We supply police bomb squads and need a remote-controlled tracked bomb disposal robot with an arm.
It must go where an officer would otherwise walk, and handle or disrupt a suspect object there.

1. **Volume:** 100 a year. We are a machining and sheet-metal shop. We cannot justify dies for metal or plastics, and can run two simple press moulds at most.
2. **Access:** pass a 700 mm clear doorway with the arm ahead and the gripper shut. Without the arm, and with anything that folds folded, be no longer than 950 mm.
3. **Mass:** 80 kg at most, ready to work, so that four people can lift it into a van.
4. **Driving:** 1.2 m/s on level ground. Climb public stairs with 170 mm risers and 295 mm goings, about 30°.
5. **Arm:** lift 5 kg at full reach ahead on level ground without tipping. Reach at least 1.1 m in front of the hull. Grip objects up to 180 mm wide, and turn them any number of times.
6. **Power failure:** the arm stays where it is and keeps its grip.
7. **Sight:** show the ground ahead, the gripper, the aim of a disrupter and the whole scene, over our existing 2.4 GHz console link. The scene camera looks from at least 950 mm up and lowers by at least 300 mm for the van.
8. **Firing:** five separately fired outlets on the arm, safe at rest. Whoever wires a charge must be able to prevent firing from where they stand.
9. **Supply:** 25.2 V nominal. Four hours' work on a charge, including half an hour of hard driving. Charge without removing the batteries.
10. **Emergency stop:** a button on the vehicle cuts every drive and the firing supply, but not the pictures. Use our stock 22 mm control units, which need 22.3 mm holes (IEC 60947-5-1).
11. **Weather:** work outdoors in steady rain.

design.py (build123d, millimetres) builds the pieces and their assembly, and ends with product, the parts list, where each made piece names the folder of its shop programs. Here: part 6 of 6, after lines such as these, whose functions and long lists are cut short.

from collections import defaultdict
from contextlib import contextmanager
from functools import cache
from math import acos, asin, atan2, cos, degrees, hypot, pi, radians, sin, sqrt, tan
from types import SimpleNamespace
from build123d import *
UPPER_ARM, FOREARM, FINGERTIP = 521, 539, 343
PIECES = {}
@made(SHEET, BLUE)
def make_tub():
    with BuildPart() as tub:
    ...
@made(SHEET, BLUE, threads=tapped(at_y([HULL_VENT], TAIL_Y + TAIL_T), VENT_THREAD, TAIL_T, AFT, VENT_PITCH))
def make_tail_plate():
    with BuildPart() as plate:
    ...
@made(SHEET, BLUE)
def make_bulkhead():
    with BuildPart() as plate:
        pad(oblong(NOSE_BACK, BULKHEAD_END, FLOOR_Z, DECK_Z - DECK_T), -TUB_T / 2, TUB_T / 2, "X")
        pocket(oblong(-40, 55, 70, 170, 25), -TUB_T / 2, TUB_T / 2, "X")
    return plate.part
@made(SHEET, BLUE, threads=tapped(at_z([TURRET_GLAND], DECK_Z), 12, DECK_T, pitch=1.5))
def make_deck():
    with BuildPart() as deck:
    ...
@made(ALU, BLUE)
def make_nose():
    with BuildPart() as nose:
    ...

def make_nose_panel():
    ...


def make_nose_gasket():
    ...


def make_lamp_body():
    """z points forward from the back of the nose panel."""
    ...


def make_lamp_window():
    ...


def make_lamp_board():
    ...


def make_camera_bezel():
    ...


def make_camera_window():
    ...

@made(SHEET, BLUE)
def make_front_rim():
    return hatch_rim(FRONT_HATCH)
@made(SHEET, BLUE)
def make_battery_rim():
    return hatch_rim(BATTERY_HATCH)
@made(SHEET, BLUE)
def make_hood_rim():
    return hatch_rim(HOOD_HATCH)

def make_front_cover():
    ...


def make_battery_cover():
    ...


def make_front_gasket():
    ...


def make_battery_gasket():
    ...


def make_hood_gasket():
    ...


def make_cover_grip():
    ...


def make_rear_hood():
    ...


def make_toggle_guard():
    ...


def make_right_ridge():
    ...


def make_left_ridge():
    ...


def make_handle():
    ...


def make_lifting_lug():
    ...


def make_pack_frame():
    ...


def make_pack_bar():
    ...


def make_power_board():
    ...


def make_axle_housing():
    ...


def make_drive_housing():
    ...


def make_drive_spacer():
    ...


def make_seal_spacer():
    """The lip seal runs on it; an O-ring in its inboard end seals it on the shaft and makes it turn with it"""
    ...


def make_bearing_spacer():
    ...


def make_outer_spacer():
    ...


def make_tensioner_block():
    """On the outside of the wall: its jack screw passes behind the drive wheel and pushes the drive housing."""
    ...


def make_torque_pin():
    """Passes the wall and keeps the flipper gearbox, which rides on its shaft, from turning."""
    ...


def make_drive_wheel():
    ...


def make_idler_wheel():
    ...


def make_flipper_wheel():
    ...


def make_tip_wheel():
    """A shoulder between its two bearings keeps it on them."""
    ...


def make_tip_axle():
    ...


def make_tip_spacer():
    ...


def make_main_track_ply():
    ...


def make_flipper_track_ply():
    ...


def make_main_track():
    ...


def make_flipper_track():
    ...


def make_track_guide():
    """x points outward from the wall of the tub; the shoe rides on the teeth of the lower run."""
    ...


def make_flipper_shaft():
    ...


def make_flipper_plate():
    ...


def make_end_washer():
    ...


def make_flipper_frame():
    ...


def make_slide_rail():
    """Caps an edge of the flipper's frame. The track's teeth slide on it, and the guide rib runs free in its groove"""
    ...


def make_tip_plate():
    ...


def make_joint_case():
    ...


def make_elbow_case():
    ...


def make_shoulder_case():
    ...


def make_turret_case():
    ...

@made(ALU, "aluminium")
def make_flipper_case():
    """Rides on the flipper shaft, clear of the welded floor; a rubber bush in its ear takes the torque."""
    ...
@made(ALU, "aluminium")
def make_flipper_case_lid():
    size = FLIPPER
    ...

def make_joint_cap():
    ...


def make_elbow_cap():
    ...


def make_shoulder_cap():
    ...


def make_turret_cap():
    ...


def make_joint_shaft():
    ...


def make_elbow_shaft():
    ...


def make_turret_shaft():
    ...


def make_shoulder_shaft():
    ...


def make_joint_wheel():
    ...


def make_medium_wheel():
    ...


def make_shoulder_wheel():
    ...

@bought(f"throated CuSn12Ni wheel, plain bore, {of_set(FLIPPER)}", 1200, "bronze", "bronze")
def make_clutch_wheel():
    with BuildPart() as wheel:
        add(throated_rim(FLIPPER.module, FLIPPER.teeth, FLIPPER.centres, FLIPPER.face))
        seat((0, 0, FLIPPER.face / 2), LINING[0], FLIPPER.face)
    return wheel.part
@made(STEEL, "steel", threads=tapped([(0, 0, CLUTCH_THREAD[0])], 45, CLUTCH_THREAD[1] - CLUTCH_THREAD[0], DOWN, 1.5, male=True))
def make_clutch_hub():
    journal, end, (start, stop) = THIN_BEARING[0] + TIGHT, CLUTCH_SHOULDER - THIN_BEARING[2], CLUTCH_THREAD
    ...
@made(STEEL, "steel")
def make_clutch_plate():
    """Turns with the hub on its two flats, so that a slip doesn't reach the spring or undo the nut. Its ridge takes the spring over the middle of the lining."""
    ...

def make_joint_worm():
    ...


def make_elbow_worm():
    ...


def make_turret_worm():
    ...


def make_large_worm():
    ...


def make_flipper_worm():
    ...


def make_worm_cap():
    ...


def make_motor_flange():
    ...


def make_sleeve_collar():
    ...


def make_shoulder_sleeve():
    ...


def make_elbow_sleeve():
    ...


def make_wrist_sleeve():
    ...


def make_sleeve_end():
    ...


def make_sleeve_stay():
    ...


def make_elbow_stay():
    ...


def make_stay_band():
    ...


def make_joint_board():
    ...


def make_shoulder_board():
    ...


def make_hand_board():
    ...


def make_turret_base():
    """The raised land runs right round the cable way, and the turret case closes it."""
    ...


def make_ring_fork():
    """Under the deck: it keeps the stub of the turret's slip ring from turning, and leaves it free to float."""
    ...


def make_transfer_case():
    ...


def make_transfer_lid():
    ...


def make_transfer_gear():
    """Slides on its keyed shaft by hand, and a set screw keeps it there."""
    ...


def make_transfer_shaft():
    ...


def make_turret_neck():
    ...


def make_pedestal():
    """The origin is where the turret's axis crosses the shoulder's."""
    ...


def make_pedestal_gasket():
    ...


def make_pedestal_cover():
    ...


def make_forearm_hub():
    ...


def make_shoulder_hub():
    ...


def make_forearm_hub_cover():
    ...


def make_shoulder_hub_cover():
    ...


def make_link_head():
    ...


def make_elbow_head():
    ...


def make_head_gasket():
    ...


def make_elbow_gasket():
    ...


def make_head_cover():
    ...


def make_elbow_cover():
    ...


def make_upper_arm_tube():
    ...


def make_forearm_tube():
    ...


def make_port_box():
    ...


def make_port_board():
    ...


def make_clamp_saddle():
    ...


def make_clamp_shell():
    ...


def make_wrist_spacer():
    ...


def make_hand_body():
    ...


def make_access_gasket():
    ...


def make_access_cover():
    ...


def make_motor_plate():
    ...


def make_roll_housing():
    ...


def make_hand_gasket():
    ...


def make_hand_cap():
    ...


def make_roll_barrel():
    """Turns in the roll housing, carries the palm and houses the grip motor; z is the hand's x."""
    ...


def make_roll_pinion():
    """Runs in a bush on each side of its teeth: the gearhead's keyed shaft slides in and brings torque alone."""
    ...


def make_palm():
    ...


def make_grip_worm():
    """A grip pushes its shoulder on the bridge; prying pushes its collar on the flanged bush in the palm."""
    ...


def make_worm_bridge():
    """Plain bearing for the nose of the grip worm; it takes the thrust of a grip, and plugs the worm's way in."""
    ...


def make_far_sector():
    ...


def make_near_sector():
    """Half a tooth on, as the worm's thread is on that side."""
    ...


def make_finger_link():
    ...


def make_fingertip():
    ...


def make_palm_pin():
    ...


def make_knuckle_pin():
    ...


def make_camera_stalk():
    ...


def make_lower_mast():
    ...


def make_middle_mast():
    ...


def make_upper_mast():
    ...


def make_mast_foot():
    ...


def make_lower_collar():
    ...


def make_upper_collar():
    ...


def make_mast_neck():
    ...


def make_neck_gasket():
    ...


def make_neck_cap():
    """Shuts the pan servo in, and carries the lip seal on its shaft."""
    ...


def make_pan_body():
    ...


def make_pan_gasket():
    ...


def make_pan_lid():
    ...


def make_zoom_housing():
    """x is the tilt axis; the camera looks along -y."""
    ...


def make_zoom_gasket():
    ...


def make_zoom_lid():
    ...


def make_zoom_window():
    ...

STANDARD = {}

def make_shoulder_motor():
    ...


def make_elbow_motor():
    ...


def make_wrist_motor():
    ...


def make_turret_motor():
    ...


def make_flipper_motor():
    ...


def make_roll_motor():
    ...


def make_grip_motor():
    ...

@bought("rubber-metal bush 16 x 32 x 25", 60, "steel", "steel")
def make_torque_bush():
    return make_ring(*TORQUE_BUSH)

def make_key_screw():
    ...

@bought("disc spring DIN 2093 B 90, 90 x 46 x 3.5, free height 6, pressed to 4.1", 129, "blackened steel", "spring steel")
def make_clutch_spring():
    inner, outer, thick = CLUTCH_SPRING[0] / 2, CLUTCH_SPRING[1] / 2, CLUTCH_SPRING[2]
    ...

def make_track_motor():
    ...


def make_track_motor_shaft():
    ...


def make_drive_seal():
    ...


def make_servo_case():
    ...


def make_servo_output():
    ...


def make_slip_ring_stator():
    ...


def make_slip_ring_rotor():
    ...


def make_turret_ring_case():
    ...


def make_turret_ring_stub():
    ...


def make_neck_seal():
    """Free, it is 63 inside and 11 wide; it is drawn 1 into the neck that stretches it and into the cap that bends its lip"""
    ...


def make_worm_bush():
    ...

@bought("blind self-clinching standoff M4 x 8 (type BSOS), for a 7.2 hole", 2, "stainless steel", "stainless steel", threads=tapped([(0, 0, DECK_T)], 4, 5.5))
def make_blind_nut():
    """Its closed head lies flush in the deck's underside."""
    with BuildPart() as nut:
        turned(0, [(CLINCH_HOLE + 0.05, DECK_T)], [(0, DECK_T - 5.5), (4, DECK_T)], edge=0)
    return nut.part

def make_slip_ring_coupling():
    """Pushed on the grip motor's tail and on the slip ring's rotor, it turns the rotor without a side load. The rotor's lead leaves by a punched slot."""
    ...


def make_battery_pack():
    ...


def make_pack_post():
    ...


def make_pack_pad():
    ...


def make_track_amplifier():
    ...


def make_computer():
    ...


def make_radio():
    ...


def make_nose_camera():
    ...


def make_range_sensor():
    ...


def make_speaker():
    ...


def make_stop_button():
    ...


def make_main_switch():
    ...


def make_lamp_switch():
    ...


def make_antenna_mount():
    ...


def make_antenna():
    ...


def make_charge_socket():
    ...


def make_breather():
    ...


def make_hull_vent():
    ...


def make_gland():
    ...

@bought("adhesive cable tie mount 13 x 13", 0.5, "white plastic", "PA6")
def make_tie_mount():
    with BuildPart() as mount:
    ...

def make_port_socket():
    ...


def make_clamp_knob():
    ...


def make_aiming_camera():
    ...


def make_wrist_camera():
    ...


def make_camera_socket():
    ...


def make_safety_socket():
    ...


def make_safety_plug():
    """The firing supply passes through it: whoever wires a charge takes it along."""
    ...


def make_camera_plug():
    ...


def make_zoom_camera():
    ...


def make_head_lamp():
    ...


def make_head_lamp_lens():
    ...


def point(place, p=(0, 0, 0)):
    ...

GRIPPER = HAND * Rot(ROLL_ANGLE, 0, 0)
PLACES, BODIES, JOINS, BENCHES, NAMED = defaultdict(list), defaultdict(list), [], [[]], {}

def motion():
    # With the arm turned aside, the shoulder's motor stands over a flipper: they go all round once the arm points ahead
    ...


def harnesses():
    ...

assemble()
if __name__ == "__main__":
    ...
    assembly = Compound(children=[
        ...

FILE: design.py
        *[place * STANDARD["Button screw M4x12"] for place in PLACES["Button screw M4x12"]],  # Button screw M4x12
        *[place * make_flipper_worm() for place in PLACES["Flipper worm"]],  # Flipper worm
        *[place * STANDARD["Bearing 7301 inner ring"] for place in PLACES["Bearing 7301 inner ring"]],  # Bearing 7301 inner ring
        *[place * STANDARD["Bearing 7301 outer ring"] for place in PLACES["Bearing 7301 outer ring"]],  # Bearing 7301 outer ring
        *[place * STANDARD["Bearing 32904 inner ring"] for place in PLACES["Bearing 32904 inner ring"]],  # Bearing 32904 inner ring
        *[place * STANDARD["Bearing 32904 outer ring"] for place in PLACES["Bearing 32904 outer ring"]],  # Bearing 32904 outer ring
        *[place * STANDARD["Shim 26x37"] for place in PLACES["Shim 26x37"]],  # Shim 26x37
        *[place * make_worm_cap() for place in PLACES["Worm cap"]],  # Worm cap
        *[place * STANDARD["Button screw M4x16"] for place in PLACES["Button screw M4x16"]],  # Button screw M4x16
        *[place * make_joint_board() for place in PLACES["Joint board"]],  # Joint board
        *[place * STANDARD["Cap screw M3x8"] for place in PLACES["Cap screw M3x8"]],  # Cap screw M3x8
        *[place * make_torque_pin() for place in PLACES["Torque pin"]],  # Torque pin
        *[place * STANDARD["Button screw M5x8"] for place in PLACES["Button screw M5x8"]],  # Button screw M5x8
        *[place * make_motor_flange() for place in PLACES["Motor flange"]],  # Motor flange
        *[place * make_flipper_motor() for place in PLACES["Flipper motor"]],  # Flipper motor
        *[place * STANDARD["Flipper motor shaft"] for place in PLACES["Flipper motor shaft"]],  # Flipper motor shaft
        *[place * STANDARD["Cap screw M4x10"] for place in PLACES["Cap screw M4x10"]],  # Cap screw M4x10
        *[place * STANDARD["Cap screw M4x16"] for place in PLACES["Cap screw M4x16"]],  # Cap screw M4x16
        *[place * make_flipper_shaft() for place in PLACES["Flipper shaft"]],  # Flipper shaft
        *[place * STANDARD["Key 8x5x56"] for place in PLACES["Key 8x5x56"]],  # Key 8x5x56
        *[place * STANDARD["Flipper encoder ring"] for place in PLACES["Flipper encoder ring"]],  # Flipper encoder ring
        *[place * make_pack_frame() for place in PLACES["Pack frame"]],  # Pack frame
        *[place * STANDARD["Button screw M4x10"] for place in PLACES["Button screw M4x10"]],  # Button screw M4x10
        *[place * make_track_motor() for place in PLACES["Track motor"]],  # Track motor
        *[place * make_track_motor_shaft() for place in PLACES["Track motor shaft"]],  # Track motor shaft
        *[place * make_drive_housing() for place in PLACES["Drive housing"]],  # Drive housing
        *[place * STANDARD["Bearing 6004 inner ring"] for place in PLACES["Bearing 6004 inner ring"]],  # Bearing 6004 inner ring
        *[place * STANDARD["Bearing 6004 outer ring"] for place in PLACES["Bearing 6004 outer ring"]],  # Bearing 6004 outer ring
        *[place * STANDARD["Lip seal 26x42x7"] for place in PLACES["Lip seal 26x42x7"]],  # Lip seal 26x42x7
        *[place * make_drive_seal() for place in PLACES["Drive seal"]],  # Drive seal
        *[place * STANDARD["Bonded washer M5"] for place in PLACES["Bonded washer M5"]],  # Bonded washer M5
        *[place * STANDARD["Button screw M5x40"] for place in PLACES["Button screw M5x40"]],  # Button screw M5x40
        *[place * make_drive_spacer() for place in PLACES["Drive spacer"]],  # Drive spacer
        *[place * STANDARD["Key 6x6x25"] for place in PLACES["Key 6x6x25"]],  # Key 6x6x25
        *[place * make_tensioner_block() for place in PLACES["Tensioner block"]],  # Tensioner block
        *[place * STANDARD["Cap screw M5x16"] for place in PLACES["Cap screw M5x16"]],  # Cap screw M5x16
        *[place * STANDARD["Jack screw"] for place in PLACES["Jack screw"]],  # Jack screw
        *[place * make_axle_housing() for place in PLACES["Axle housing"]],  # Axle housing
        *[place * STANDARD["Bearing 6006 inner ring"] for place in PLACES["Bearing 6006 inner ring"]],  # Bearing 6006 inner ring
        *[place * STANDARD["Bearing 6006 outer ring"] for place in PLACES["Bearing 6006 outer ring"]],  # Bearing 6006 outer ring
        *[place * STANDARD["Lip seal 38x55x7"] for place in PLACES["Lip seal 38x55x7"]],  # Lip seal 38x55x7
        *[place * STANDARD["O-ring 64x2"] for place in PLACES["O-ring 64x2"]],  # O-ring 64x2
        *[place * STANDARD["Cap screw M5x12"] for place in PLACES["Cap screw M5x12"]],  # Cap screw M5x12
        *[place * make_seal_spacer() for place in PLACES["Seal spacer"]],  # Seal spacer
        *[place * STANDARD["O-ring 30x2"] for place in PLACES["O-ring 30x2"]],  # O-ring 30x2
        *[place * make_track_guide() for place in PLACES["Track guide"]],  # Track guide
        *[place * STANDARD["Button screw M5x16"] for place in PLACES["Button screw M5x16"]],  # Button screw M5x16
        *[place * make_drive_wheel() for place in PLACES["Drive wheel"]],  # Drive wheel
        *[place * make_end_washer() for place in PLACES["End washer"]],  # End washer
        *[place * STANDARD["Countersunk screw M8x20"] for place in PLACES["Countersunk screw M8x20"]],  # Countersunk screw M8x20
        *[place * make_idler_wheel() for place in PLACES["Idler wheel"]],  # Idler wheel
        *[place * make_bearing_spacer() for place in PLACES["Bearing spacer"]],  # Bearing spacer
        *[place * make_flipper_wheel() for place in PLACES["Flipper wheel"]],  # Flipper wheel
        *[place * make_outer_spacer() for place in PLACES["Outer spacer"]],  # Outer spacer
        *[place * STANDARD["Shim 30x42"] for place in PLACES["Shim 30x42"]],  # Shim 30x42
        *[place * make_main_track() for place in PLACES["Main track"]],  # Main track
        *[place * make_main_track_ply() for place in PLACES["Main track ply"]],  # Main track ply
        *[place * make_flipper_frame() for place in PLACES["Flipper frame"]],  # Flipper frame
        *[place * make_slide_rail() for place in PLACES["Slide rail"]],  # Slide rail
        *[place * make_flipper_plate() for place in PLACES["Flipper plate"]],  # Flipper plate
        *[place * STANDARD["Countersunk screw M6x20"] for place in PLACES["Countersunk screw M6x20"]],  # Countersunk screw M6x20
        *[place * make_tip_wheel() for place in PLACES["Tip wheel"]],  # Tip wheel
        *[place * STANDARD["Bearing 6001 inner ring"] for place in PLACES["Bearing 6001 inner ring"]],  # Bearing 6001 inner ring
        *[place * STANDARD["Bearing 6001 outer ring"] for place in PLACES["Bearing 6001 outer ring"]],  # Bearing 6001 outer ring
        *[place * make_tip_axle() for place in PLACES["Tip axle"]],  # Tip axle
        *[place * make_tip_spacer() for place in PLACES["Tip spacer"]],  # Tip spacer
        *[place * make_tip_plate() for place in PLACES["Tip plate"]],  # Tip plate
        *[place * STANDARD["Countersunk screw M6x16"] for place in PLACES["Countersunk screw M6x16"]],  # Countersunk screw M6x16
        *[place * STANDARD["Button screw M6x16"] for place in PLACES["Button screw M6x16"]],  # Button screw M6x16
        *[place * make_flipper_track() for place in PLACES["Flipper track"]],  # Flipper track
        *[place * make_flipper_track_ply() for place in PLACES["Flipper track ply"]],  # Flipper track ply
        *[place * STANDARD["Standoff M3x10"] for place in PLACES["Standoff M3x10"]],  # Standoff M3x10
        *[place * make_power_board() for place in PLACES["Power board"]],  # Power board
        *[place * make_track_amplifier() for place in PLACES["Track amplifier"]],  # Track amplifier
        *[place * make_computer() for place in PLACES["Computer"]],  # Computer
        *[place * make_radio() for place in PLACES["Radio"]],  # Radio
        *[place * STANDARD["Countersunk screw M4x12"] for place in PLACES["Countersunk screw M4x12"]],  # Countersunk screw M4x12
        *[place * make_charge_socket() for place in PLACES["Charge socket"]],  # Charge socket
        *[place * STANDARD["Panel nut M16"] for place in PLACES["Panel nut M16"]],  # Panel nut M16
        *[place * make_hull_vent() for place in PLACES["Hull vent"]],  # Hull vent
        *[place * make_pack_post() for place in PLACES["Pack post"]],  # Pack post
        *[place * make_ring_fork() for place in PLACES["Ring fork"]],  # Ring fork
        *[place * make_turret_base() for place in PLACES["Turret base"]],  # Turret base
        *[place * STANDARD["Cap screw M8x16"] for place in PLACES["Cap screw M8x16"]],  # Cap screw M8x16
        *[place * make_gland() for place in PLACES["Gland"]],  # Gland
        *[place * make_turret_case() for place in PLACES["Turret case"]],  # Turret case
        *[place * STANDARD["Shim 50x62"] for place in PLACES["Shim 50x62"]],  # Shim 50x62
        *[place * STANDARD["Bearing 32908 inner ring"] for place in PLACES["Bearing 32908 inner ring"]],  # Bearing 32908 inner ring
        *[place * STANDARD["Bearing 32908 outer ring"] for place in PLACES["Bearing 32908 outer ring"]],  # Bearing 32908 outer ring
        *[place * make_turret_shaft() for place in PLACES["Turret shaft"]],  # Turret shaft
        *[place * STANDARD["Dowel 4x10"] for place in PLACES["Dowel 4x10"]],  # Dowel 4x10
        *[place * make_turret_cap() for place in PLACES["Turret cap"]],  # Turret cap
        *[place * STANDARD["Lip seal 45x55x4"] for place in PLACES["Lip seal 45x55x4"]],  # Lip seal 45x55x4
        *[place * STANDARD["Key 12x6x22"] for place in PLACES["Key 12x6x22"]],  # Key 12x6x22
        *[place * make_medium_wheel() for place in PLACES["Medium wheel"]],  # Medium wheel
        *[place * STANDARD["Encoder ring 40"] for place in PLACES["Encoder ring 40"]],  # Encoder ring 40
        *[place * STANDARD["Lock nut M40"] for place in PLACES["Lock nut M40"]],  # Lock nut M40
        *[place * make_turret_worm() for place in PLACES["Turret worm"]],  # Turret worm
        *[place * make_turret_ring_case() for place in PLACES["Turret ring case"]],  # Turret ring case
        *[place * make_turret_ring_stub() for place in PLACES["Turret ring stub"]],  # Turret ring stub
        *[place * STANDARD["Countersunk screw M3x8"] for place in PLACES["Countersunk screw M3x8"]],  # Countersunk screw M3x8
        *[place * make_transfer_case() for place in PLACES["Transfer case"]],  # Transfer case
        *[place * STANDARD["Dowel 4x12"] for place in PLACES["Dowel 4x12"]],  # Dowel 4x12
        *[place * make_transfer_shaft() for place in PLACES["Transfer shaft"]],  # Transfer shaft
        *[place * STANDARD["Key 4x4x8"] for place in PLACES["Key 4x4x8"]],  # Key 4x4x8
        *[place * make_transfer_gear() for place in PLACES["Transfer gear"]],  # Transfer gear
        *[place * STANDARD["Set screw M3x6"] for place in PLACES["Set screw M3x6"]],  # Set screw M3x6
        *[place * STANDARD["Cap screw M6x75"] for place in PLACES["Cap screw M6x75"]],  # Cap screw M6x75
        *[place * make_battery_pack() for place in PLACES["Battery pack"]],  # Battery pack
        *[place * make_pack_bar() for place in PLACES["Pack bar"]],  # Pack bar
        *[place * make_pack_pad() for place in PLACES["Pack pad"]],  # Pack pad
        *[place * make_rear_hood() for place in PLACES["Rear hood"]],  # Rear hood
        *[place * make_hood_gasket() for place in PLACES["Hood gasket"]],  # Hood gasket
        *[place * make_mast_foot() for place in PLACES["Mast foot"]],  # Mast foot
        *[place * STANDARD["Cap screw M6x16"] for place in PLACES["Cap screw M6x16"]],  # Cap screw M6x16
        *[place * make_toggle_guard() for place in PLACES["Toggle guard"]],  # Toggle guard
        *[place * STANDARD["Button screw M3x6"] for place in PLACES["Button screw M3x6"]],  # Button screw M3x6
        *[place * make_stop_button() for place in PLACES["Stop button"]],  # Stop button
        *[place * STANDARD["Panel nut M22"] for place in PLACES["Panel nut M22"]],  # Panel nut M22
        *[place * make_main_switch() for place in PLACES["Main switch"]],  # Main switch
        *[place * make_lamp_switch() for place in PLACES["Lamp switch"]],  # Lamp switch
        *[place * STANDARD["Panel nut M12"] for place in PLACES["Panel nut M12"]],  # Panel nut M12
        *[place * make_antenna_mount() for place in PLACES["Antenna mount"]],  # Antenna mount
        *[place * make_antenna() for place in PLACES["Antenna"]],  # Antenna
        *[place * make_lower_mast() for place in PLACES["Lower mast"]],  # Lower mast
        *[place * STANDARD["Button screw M4x8"] for place in PLACES["Button screw M4x8"]],  # Button screw M4x8
        *[place * make_middle_mast() for place in PLACES["Middle mast"]],  # Middle mast
        *[place * STANDARD["Guide tape 74"] for place in PLACES["Guide tape 74"]],  # Guide tape 74
        *[place * make_lower_collar() for place in PLACES["Lower collar"]],  # Lower collar
        *[place * make_key_screw() for place in PLACES["Key screw"]],  # Key screw
        *[place * STANDARD["Cap screw M4x20"] for place in PLACES["Cap screw M4x20"]],  # Cap screw M4x20
        *[place * make_upper_mast() for place in PLACES["Upper mast"]],  # Upper mast
        *[place * STANDARD["Guide tape 68"] for place in PLACES["Guide tape 68"]],  # Guide tape 68

        *[place * make_upper_collar() for place in PLACES["Upper collar"]],  # Upper collar
        *[place * make_mast_neck() for place in PLACES["Mast neck"]],  # Mast neck
        *[place * make_servo_case() for place in PLACES["Servo case"]],  # Servo case
        *[place * make_servo_output() for place in PLACES["Servo output"]],  # Servo output
        *[place * STANDARD["Cap screw M3x10"] for place in PLACES["Cap screw M3x10"]],  # Cap screw M3x10
        *[place * make_slip_ring_rotor() for place in PLACES["Slip ring rotor"]],  # Slip ring rotor
        *[place * make_slip_ring_stator() for place in PLACES["Slip ring stator"]],  # Slip ring stator
        *[place * STANDARD["Standoff M3x70"] for place in PLACES["Standoff M3x70"]],  # Standoff M3x70
        *[place * make_neck_gasket() for place in PLACES["Neck gasket"]],  # Neck gasket
        *[place * make_neck_cap() for place in PLACES["Neck cap"]],  # Neck cap
        *[place * STANDARD["Lip seal 18x24x3"] for place in PLACES["Lip seal 18x24x3"]],  # Lip seal 18x24x3
        *[place * STANDARD["Countersunk screw M3x10"] for place in PLACES["Countersunk screw M3x10"]],  # Countersunk screw M3x10
        *[place * make_pan_body() for place in PLACES["Pan body"]],  # Pan body
        *[place * STANDARD["Set screw M5x6"] for place in PLACES["Set screw M5x6"]],  # Set screw M5x6
        *[place * make_zoom_housing() for place in PLACES["Zoom housing"]],  # Zoom housing
        *[place * make_zoom_window() for place in PLACES["Zoom window"]],  # Zoom window
        *[place * STANDARD["Cable bush 6x9"] for place in PLACES["Cable bush 6x9"]],  # Cable bush 6x9
        *[place * make_zoom_camera() for place in PLACES["Zoom camera"]],  # Zoom camera
        *[place * make_head_lamp() for place in PLACES["Head lamp"]],  # Head lamp
        *[place * make_head_lamp_lens() for place in PLACES["Head lamp lens"]],  # Head lamp lens
        *[place * STANDARD["Button screw M3x8"] for place in PLACES["Button screw M3x8"]],  # Button screw M3x8
        *[place * STANDARD["Button screw M4x6"] for place in PLACES["Button screw M4x6"]],  # Button screw M4x6
        *[place * make_pan_gasket() for place in PLACES["Pan gasket"]],  # Pan gasket
        *[place * make_pan_lid() for place in PLACES["Pan lid"]],  # Pan lid
        *[place * make_zoom_gasket() for place in PLACES["Zoom gasket"]],  # Zoom gasket
        *[place * make_zoom_lid() for place in PLACES["Zoom lid"]],  # Zoom lid
        *[place * make_turret_neck() for place in PLACES["Turret neck"]],  # Turret neck
        *[place * make_neck_seal() for place in PLACES["Neck seal"]],  # Neck seal
        *[place * make_pedestal() for place in PLACES["Pedestal"]],  # Pedestal
        *[place * STANDARD["Cap screw M6x40"] for place in PLACES["Cap screw M6x40"]],  # Cap screw M6x40
        *[place * make_shoulder_case() for place in PLACES["Shoulder case"]],  # Shoulder case
        *[place * STANDARD["Shim 55x68"] for place in PLACES["Shim 55x68"]],  # Shim 55x68
        *[place * STANDARD["Bearing 32909 inner ring"] for place in PLACES["Bearing 32909 inner ring"]],  # Bearing 32909 inner ring
        *[place * STANDARD["Bearing 32909 outer ring"] for place in PLACES["Bearing 32909 outer ring"]],  # Bearing 32909 outer ring
        *[place * make_shoulder_shaft() for place in PLACES["Shoulder shaft"]],  # Shoulder shaft
        *[place * make_shoulder_cap() for place in PLACES["Shoulder cap"]],  # Shoulder cap
        *[place * STANDARD["Lip seal 50x62x7"] for place in PLACES["Lip seal 50x62x7"]],  # Lip seal 50x62x7
        *[place * STANDARD["Key 14x9x32"] for place in PLACES["Key 14x9x32"]],  # Key 14x9x32
        *[place * make_shoulder_wheel() for place in PLACES["Shoulder wheel"]],  # Shoulder wheel
        *[place * STANDARD["Encoder ring 45"] for place in PLACES["Encoder ring 45"]],  # Encoder ring 45
        *[place * make_large_worm() for place in PLACES["Large worm"]],  # Large worm
        *[place * make_shoulder_board() for place in PLACES["Shoulder board"]],  # Shoulder board
        *[place * STANDARD["Dowel 6x16"] for place in PLACES["Dowel 6x16"]],  # Dowel 6x16
        *[place * STANDARD["Cable bush 4.5x5.5"] for place in PLACES["Cable bush 4.5x5.5"]],  # Cable bush 4.5x5.5
        *[place * make_shoulder_motor() for place in PLACES["Shoulder motor"]],  # Shoulder motor
        *[place * STANDARD["Shoulder motor shaft"] for place in PLACES["Shoulder motor shaft"]],  # Shoulder motor shaft
        *[place * make_sleeve_collar() for place in PLACES["Sleeve collar"]],  # Sleeve collar
        *[place * make_shoulder_sleeve() for place in PLACES["Shoulder sleeve"]],  # Shoulder sleeve
        *[place * make_sleeve_end() for place in PLACES["Sleeve end"]],  # Sleeve end
        *[place * STANDARD["Cap screw M4x30"] for place in PLACES["Cap screw M4x30"]],  # Cap screw M4x30
        *[place * STANDARD["Button screw M6x20"] for place in PLACES["Button screw M6x20"]],  # Button screw M6x20
        *[place * STANDARD["Cap screw M6x20"] for place in PLACES["Cap screw M6x20"]],  # Cap screw M6x20
        *[place * STANDARD["Cable bush 6x26"] for place in PLACES["Cable bush 6x26"]],  # Cable bush 6x26
        *[place * make_shoulder_hub() for place in PLACES["Shoulder hub"]],  # Shoulder hub
        *[place * make_upper_arm_tube() for place in PLACES["Upper arm tube"]],  # Upper arm tube
        *[place * make_elbow_head() for place in PLACES["Elbow head"]],  # Elbow head
        *[place * make_breather() for place in PLACES["Breather"]],  # Breather
        *[place * make_elbow_case() for place in PLACES["Elbow case"]],  # Elbow case
        *[place * make_elbow_shaft() for place in PLACES["Elbow shaft"]],  # Elbow shaft
        *[place * make_elbow_cap() for place in PLACES["Elbow cap"]],  # Elbow cap
        *[place * make_elbow_worm() for place in PLACES["Elbow worm"]],  # Elbow worm
        *[place * make_elbow_motor() for place in PLACES["Elbow motor"]],  # Elbow motor
        *[place * STANDARD["Elbow motor shaft"] for place in PLACES["Elbow motor shaft"]],  # Elbow motor shaft
        *[place * make_elbow_sleeve() for place in PLACES["Elbow sleeve"]],  # Elbow sleeve
        *[place * make_elbow_stay() for place in PLACES["Elbow stay"]],  # Elbow stay
        *[place * make_stay_band() for place in PLACES["Stay band"]],  # Stay band
        *[place * STANDARD["Cap screw M3x12"] for place in PLACES["Cap screw M3x12"]],  # Cap screw M3x12
        *[place * STANDARD["Cable bush 6x25"] for place in PLACES["Cable bush 6x25"]],  # Cable bush 6x25
        *[place * make_forearm_hub() for place in PLACES["Forearm hub"]],  # Forearm hub
        *[place * make_forearm_tube() for place in PLACES["Forearm tube"]],  # Forearm tube
        *[place * make_link_head() for place in PLACES["Link head"]],  # Link head
        *[place * make_joint_case() for place in PLACES["Joint case"]],  # Joint case
        *[place * STANDARD["Shim 37x47"] for place in PLACES["Shim 37x47"]],  # Shim 37x47
        *[place * STANDARD["Bearing 7906 inner ring"] for place in PLACES["Bearing 7906 inner ring"]],  # Bearing 7906 inner ring
        *[place * STANDARD["Bearing 7906 outer ring"] for place in PLACES["Bearing 7906 outer ring"]],  # Bearing 7906 outer ring
        *[place * make_joint_shaft() for place in PLACES["Joint shaft"]],  # Joint shaft
        *[place * STANDARD["Dowel 4x16"] for place in PLACES["Dowel 4x16"]],  # Dowel 4x16
        *[place * make_joint_cap() for place in PLACES["Joint cap"]],  # Joint cap
        *[place * STANDARD["Lip seal 35x42x4"] for place in PLACES["Lip seal 35x42x4"]],  # Lip seal 35x42x4
        *[place * STANDARD["Key 8x5x20"] for place in PLACES["Key 8x5x20"]],  # Key 8x5x20
        *[place * make_joint_wheel() for place in PLACES["Joint wheel"]],  # Joint wheel
        *[place * STANDARD["Encoder ring 30"] for place in PLACES["Encoder ring 30"]],  # Encoder ring 30
        *[place * STANDARD["Lock nut M30"] for place in PLACES["Lock nut M30"]],  # Lock nut M30
        *[place * make_joint_worm() for place in PLACES["Joint worm"]],  # Joint worm
        *[place * STANDARD["Support washer 12x18"] for place in PLACES["Support washer 12x18"]],  # Support washer 12x18
        *[place * make_wrist_motor() for place in PLACES["Wrist motor"]],  # Wrist motor
        *[place * STANDARD["Wrist motor shaft"] for place in PLACES["Wrist motor shaft"]],  # Wrist motor shaft
        *[place * make_wrist_sleeve() for place in PLACES["Wrist sleeve"]],  # Wrist sleeve
        *[place * make_sleeve_stay() for place in PLACES["Sleeve stay"]],  # Sleeve stay
        *[place * STANDARD["Cable bush 5x16"] for place in PLACES["Cable bush 5x16"]],  # Cable bush 5x16
        *[place * make_port_box() for place in PLACES["Port box"]],  # Port box
        *[place * STANDARD["Cable bush 2.5x5.5"] for place in PLACES["Cable bush 2.5x5.5"]],  # Cable bush 2.5x5.5
        *[place * make_port_socket() for place in PLACES["Port socket"]],  # Port socket
        *[place * STANDARD["Panel nut M10"] for place in PLACES["Panel nut M10"]],  # Panel nut M10
        *[place * make_port_board() for place in PLACES["Port board"]],  # Port board
        *[place * make_safety_socket() for place in PLACES["Safety socket"]],  # Safety socket
        *[place * make_safety_plug() for place in PLACES["Safety plug"]],  # Safety plug
        *[place * STANDARD["Cap screw M3x30"] for place in PLACES["Cap screw M3x30"]],  # Cap screw M3x30
        *[place * STANDARD["Cap screw M3x20"] for place in PLACES["Cap screw M3x20"]],  # Cap screw M3x20
        *[place * make_clamp_saddle() for place in PLACES["Clamp saddle"]],  # Clamp saddle
        *[place * make_clamp_shell() for place in PLACES["Clamp shell"]],  # Clamp shell
        *[place * STANDARD["Cap screw M5x25"] for place in PLACES["Cap screw M5x25"]],  # Cap screw M5x25
        *[place * make_aiming_camera() for place in PLACES["Aiming camera"]],  # Aiming camera
        *[place * make_clamp_knob() for place in PLACES["Clamp knob"]],  # Clamp knob
        *[place * make_wrist_spacer() for place in PLACES["Wrist spacer"]],  # Wrist spacer
        *[place * make_hand_body() for place in PLACES["Hand body"]],  # Hand body
        *[place * STANDARD["Cap screw M5x20"] for place in PLACES["Cap screw M5x20"]],  # Cap screw M5x20
        *[place * STANDARD["Cable bush 3.7x24"] for place in PLACES["Cable bush 3.7x24"]],  # Cable bush 3.7x24
        *[place * STANDARD["Cable bush 21x24"] for place in PLACES["Cable bush 21x24"]],  # Cable bush 21x24
        *[place * make_motor_plate() for place in PLACES["Motor plate"]],  # Motor plate
        *[place * STANDARD["Pinion bush"] for place in PLACES["Pinion bush"]],  # Pinion bush
        *[place * make_roll_motor() for place in PLACES["Roll motor"]],  # Roll motor
        *[place * STANDARD["Roll motor shaft"] for place in PLACES["Roll motor shaft"]],  # Roll motor shaft
        *[place * STANDARD["Countersunk screw M3x12"] for place in PLACES["Countersunk screw M3x12"]],  # Countersunk screw M3x12
        *[place * make_roll_pinion() for place in PLACES["Roll pinion"]],  # Roll pinion
        *[place * make_roll_housing() for place in PLACES["Roll housing"]],  # Roll housing
        *[place * make_roll_barrel() for place in PLACES["Roll barrel"]],  # Roll barrel
        *[place * make_grip_motor() for place in PLACES["Grip motor"]],  # Grip motor
        *[place * STANDARD["Grip motor shaft"] for place in PLACES["Grip motor shaft"]],  # Grip motor shaft
        *[place * STANDARD["Circlip 40"] for place in PLACES["Circlip 40"]],  # Circlip 40
        *[place * STANDARD["Lip seal 40x52x5"] for place in PLACES["Lip seal 40x52x5"]],  # Lip seal 40x52x5
        *[place * make_slip_ring_coupling() for place in PLACES["Slip ring coupling"]],  # Slip ring coupling
        *[place * STANDARD["Standoff M3x20"] for place in PLACES["Standoff M3x20"]],  # Standoff M3x20
        *[place * make_hand_board() for place in PLACES["Hand board"]],  # Hand board
        *[place * make_camera_stalk() for place in PLACES["Camera stalk"]],  # Camera stalk
        *[place * make_camera_socket() for place in PLACES["Camera socket"]],  # Camera socket
        *[place * make_camera_plug() for place in PLACES["Camera plug"]],  # Camera plug
        *[place * make_wrist_camera() for place in PLACES["Wrist camera"]],  # Wrist camera
        *[place * make_palm() for place in PLACES["Palm"]],  # Palm
        *[place * STANDARD["Shim 16x22"] for place in PLACES["Shim 16x22"]],  # Shim 16x22
        *[place * make_worm_bush() for place in PLACES["Worm bush"]],  # Worm bush
        *[place * STANDARD["Cap screw M4x14"] for place in PLACES["Cap screw M4x14"]],  # Cap screw M4x14
        *[place * make_grip_worm() for place in PLACES["Grip worm"]],  # Grip worm
        *[place * make_worm_bridge() for place in PLACES["Worm bridge"]],  # Worm bridge
        *[place * make_finger_link() for place in PLACES["Finger link"]],  # Finger link
        *[place * STANDARD["Link bush"] for place in PLACES["Link bush"]],  # Link bush
        *[place * make_far_sector() for place in PLACES["Far sector"]],  # Far sector
        *[place * STANDARD["Dowel 4x20"] for place in PLACES["Dowel 4x20"]],  # Dowel 4x20
        *[place * make_fingertip() for place in PLACES["Fingertip"]],  # Fingertip
        *[place * make_palm_pin() for place in PLACES["Palm pin"]],  # Palm pin
        *[place * STANDARD["E clip 5"] for place in PLACES["E clip 5"]],  # E clip 5
        *[place * make_knuckle_pin() for place in PLACES["Knuckle pin"]],  # Knuckle pin
        *[place * make_near_sector() for place in PLACES["Near sector"]],  # Near sector
        *[place * make_pedestal_gasket() for place in PLACES["Pedestal gasket"]],  # Pedestal gasket
        *[place * make_pedestal_cover() for place in PLACES["Pedestal cover"]],  # Pedestal cover
        *[place * make_shoulder_hub_cover() for place in PLACES["Shoulder hub cover"]],  # Shoulder hub cover
        *[place * STANDARD["O-ring 117x1.5"] for place in PLACES["O-ring 117x1.5"]],  # O-ring 117x1.5
        *[place * make_forearm_hub_cover() for place in PLACES["Forearm hub cover"]],  # Forearm hub cover
        *[place * STANDARD["O-ring 73x1.5"] for place in PLACES["O-ring 73x1.5"]],  # O-ring 73x1.5
        *[place * make_elbow_gasket() for place in PLACES["Elbow gasket"]],  # Elbow gasket
        *[place * make_elbow_cover() for place in PLACES["Elbow cover"]],  # Elbow cover
        *[place * make_head_gasket() for place in PLACES["Head gasket"]],  # Head gasket
        *[place * make_head_cover() for place in PLACES["Head cover"]],  # Head cover
        *[place * make_access_gasket() for place in PLACES["Access gasket"]],  # Access gasket
        *[place * make_access_cover() for place in PLACES["Access cover"]],  # Access cover
        *[place * make_hand_gasket() for place in PLACES["Hand gasket"]],  # Hand gasket
        *[place * make_hand_cap() for place in PLACES["Hand cap"]],  # Hand cap
        *[place * make_transfer_lid() for place in PLACES["Transfer lid"]],  # Transfer lid
        *[place * make_turret_motor() for place in PLACES["Turret motor"]],  # Turret motor
        *[place * STANDARD["Turret motor shaft"] for place in PLACES["Turret motor shaft"]],  # Turret motor shaft
        *[place * STANDARD["Cap screw M4x40"] for place in PLACES["Cap screw M4x40"]],  # Cap screw M4x40
        *[place * make_front_cover() for place in PLACES["Front cover"]],  # Front cover
        *[place * make_front_gasket() for place in PLACES["Front gasket"]],  # Front gasket
        *[place * make_nose_gasket() for place in PLACES["Nose gasket"]],  # Nose gasket
        *[place * make_nose_panel() for place in PLACES["Nose panel"]],  # Nose panel
        *[place * make_camera_bezel() for place in PLACES["Camera bezel"]],  # Camera bezel
        *[place * make_camera_window() for place in PLACES["Camera window"]],  # Camera window
        *[place * make_nose_camera() for place in PLACES["Nose camera"]],  # Nose camera
        *[place * make_range_sensor() for place in PLACES["Range sensor"]],  # Range sensor
        *[place * make_speaker() for place in PLACES["Speaker"]],  # Speaker
        *[place * make_lamp_body() for place in PLACES["Lamp body"]],  # Lamp body
        *[place * make_lamp_window() for place in PLACES["Lamp window"]],  # Lamp window
        *[place * make_lamp_board() for place in PLACES["Lamp board"]],  # Lamp board
        *[place * make_battery_cover() for place in PLACES["Battery cover"]],  # Battery cover
        *[place * make_battery_gasket() for place in PLACES["Battery gasket"]],  # Battery gasket
        *[place * make_cover_grip() for place in PLACES["Cover grip"]],  # Cover grip
        *[place * STANDARD["Bonded washer M4"] for place in PLACES["Bonded washer M4"]],  # Bonded washer M4
        *[place * make_right_ridge() for place in PLACES["Right ridge"]],  # Right ridge
        *[place * make_handle() for place in PLACES["Handle"]],  # Handle
        *[place * STANDARD["Cap screw M6x55"] for place in PLACES["Cap screw M6x55"]],  # Cap screw M6x55
        *[place * make_lifting_lug() for place in PLACES["Lifting lug"]],  # Lifting lug
        *[place * make_left_ridge() for place in PLACES["Left ridge"]],  # Left ridge
    ])

    product = {
        "name": "Tracked bomb disposal robot",
        "yearly": 100,
        "pieces": PIECES,
        "bodies": BODIES,
        "joins": JOINS,
        **motion(),
        # The full payload at full reach ahead needs the flippers swung forward
        "tools": [{"on": "Palm-1", "at": point(GRIPPER, (20 - FINGERTIP, 0, 0)), "payload_kg": 5}],
        "harnesses": harnesses(),
        "order": BENCHES[0],
        "show": [{"move": {"grip": 40, "tilt": -12}, "seconds": 1},
                 {"move": {"shoulder": -22, "elbow": 2, "wrist": -28, "roll": 78, "pan": -25}, "seconds": 1.5},
                 {"move": {"grip": 4}, "seconds": 0.7},
                 {"move": {"shoulder": 8, "elbow": -35, "wrist": 0, "tilt": 20}, "seconds": 1.5},
                 {"move": {"turret": 68, "pan": 42, "roll": -12}, "seconds": 1.5},
                 {"move": {"flipper": 140, "right track": 360, "left track": 360}, "seconds": 2}],
        "spec": {"grams": 80000, "volts": 25.2, "run_hours": 4},
    }
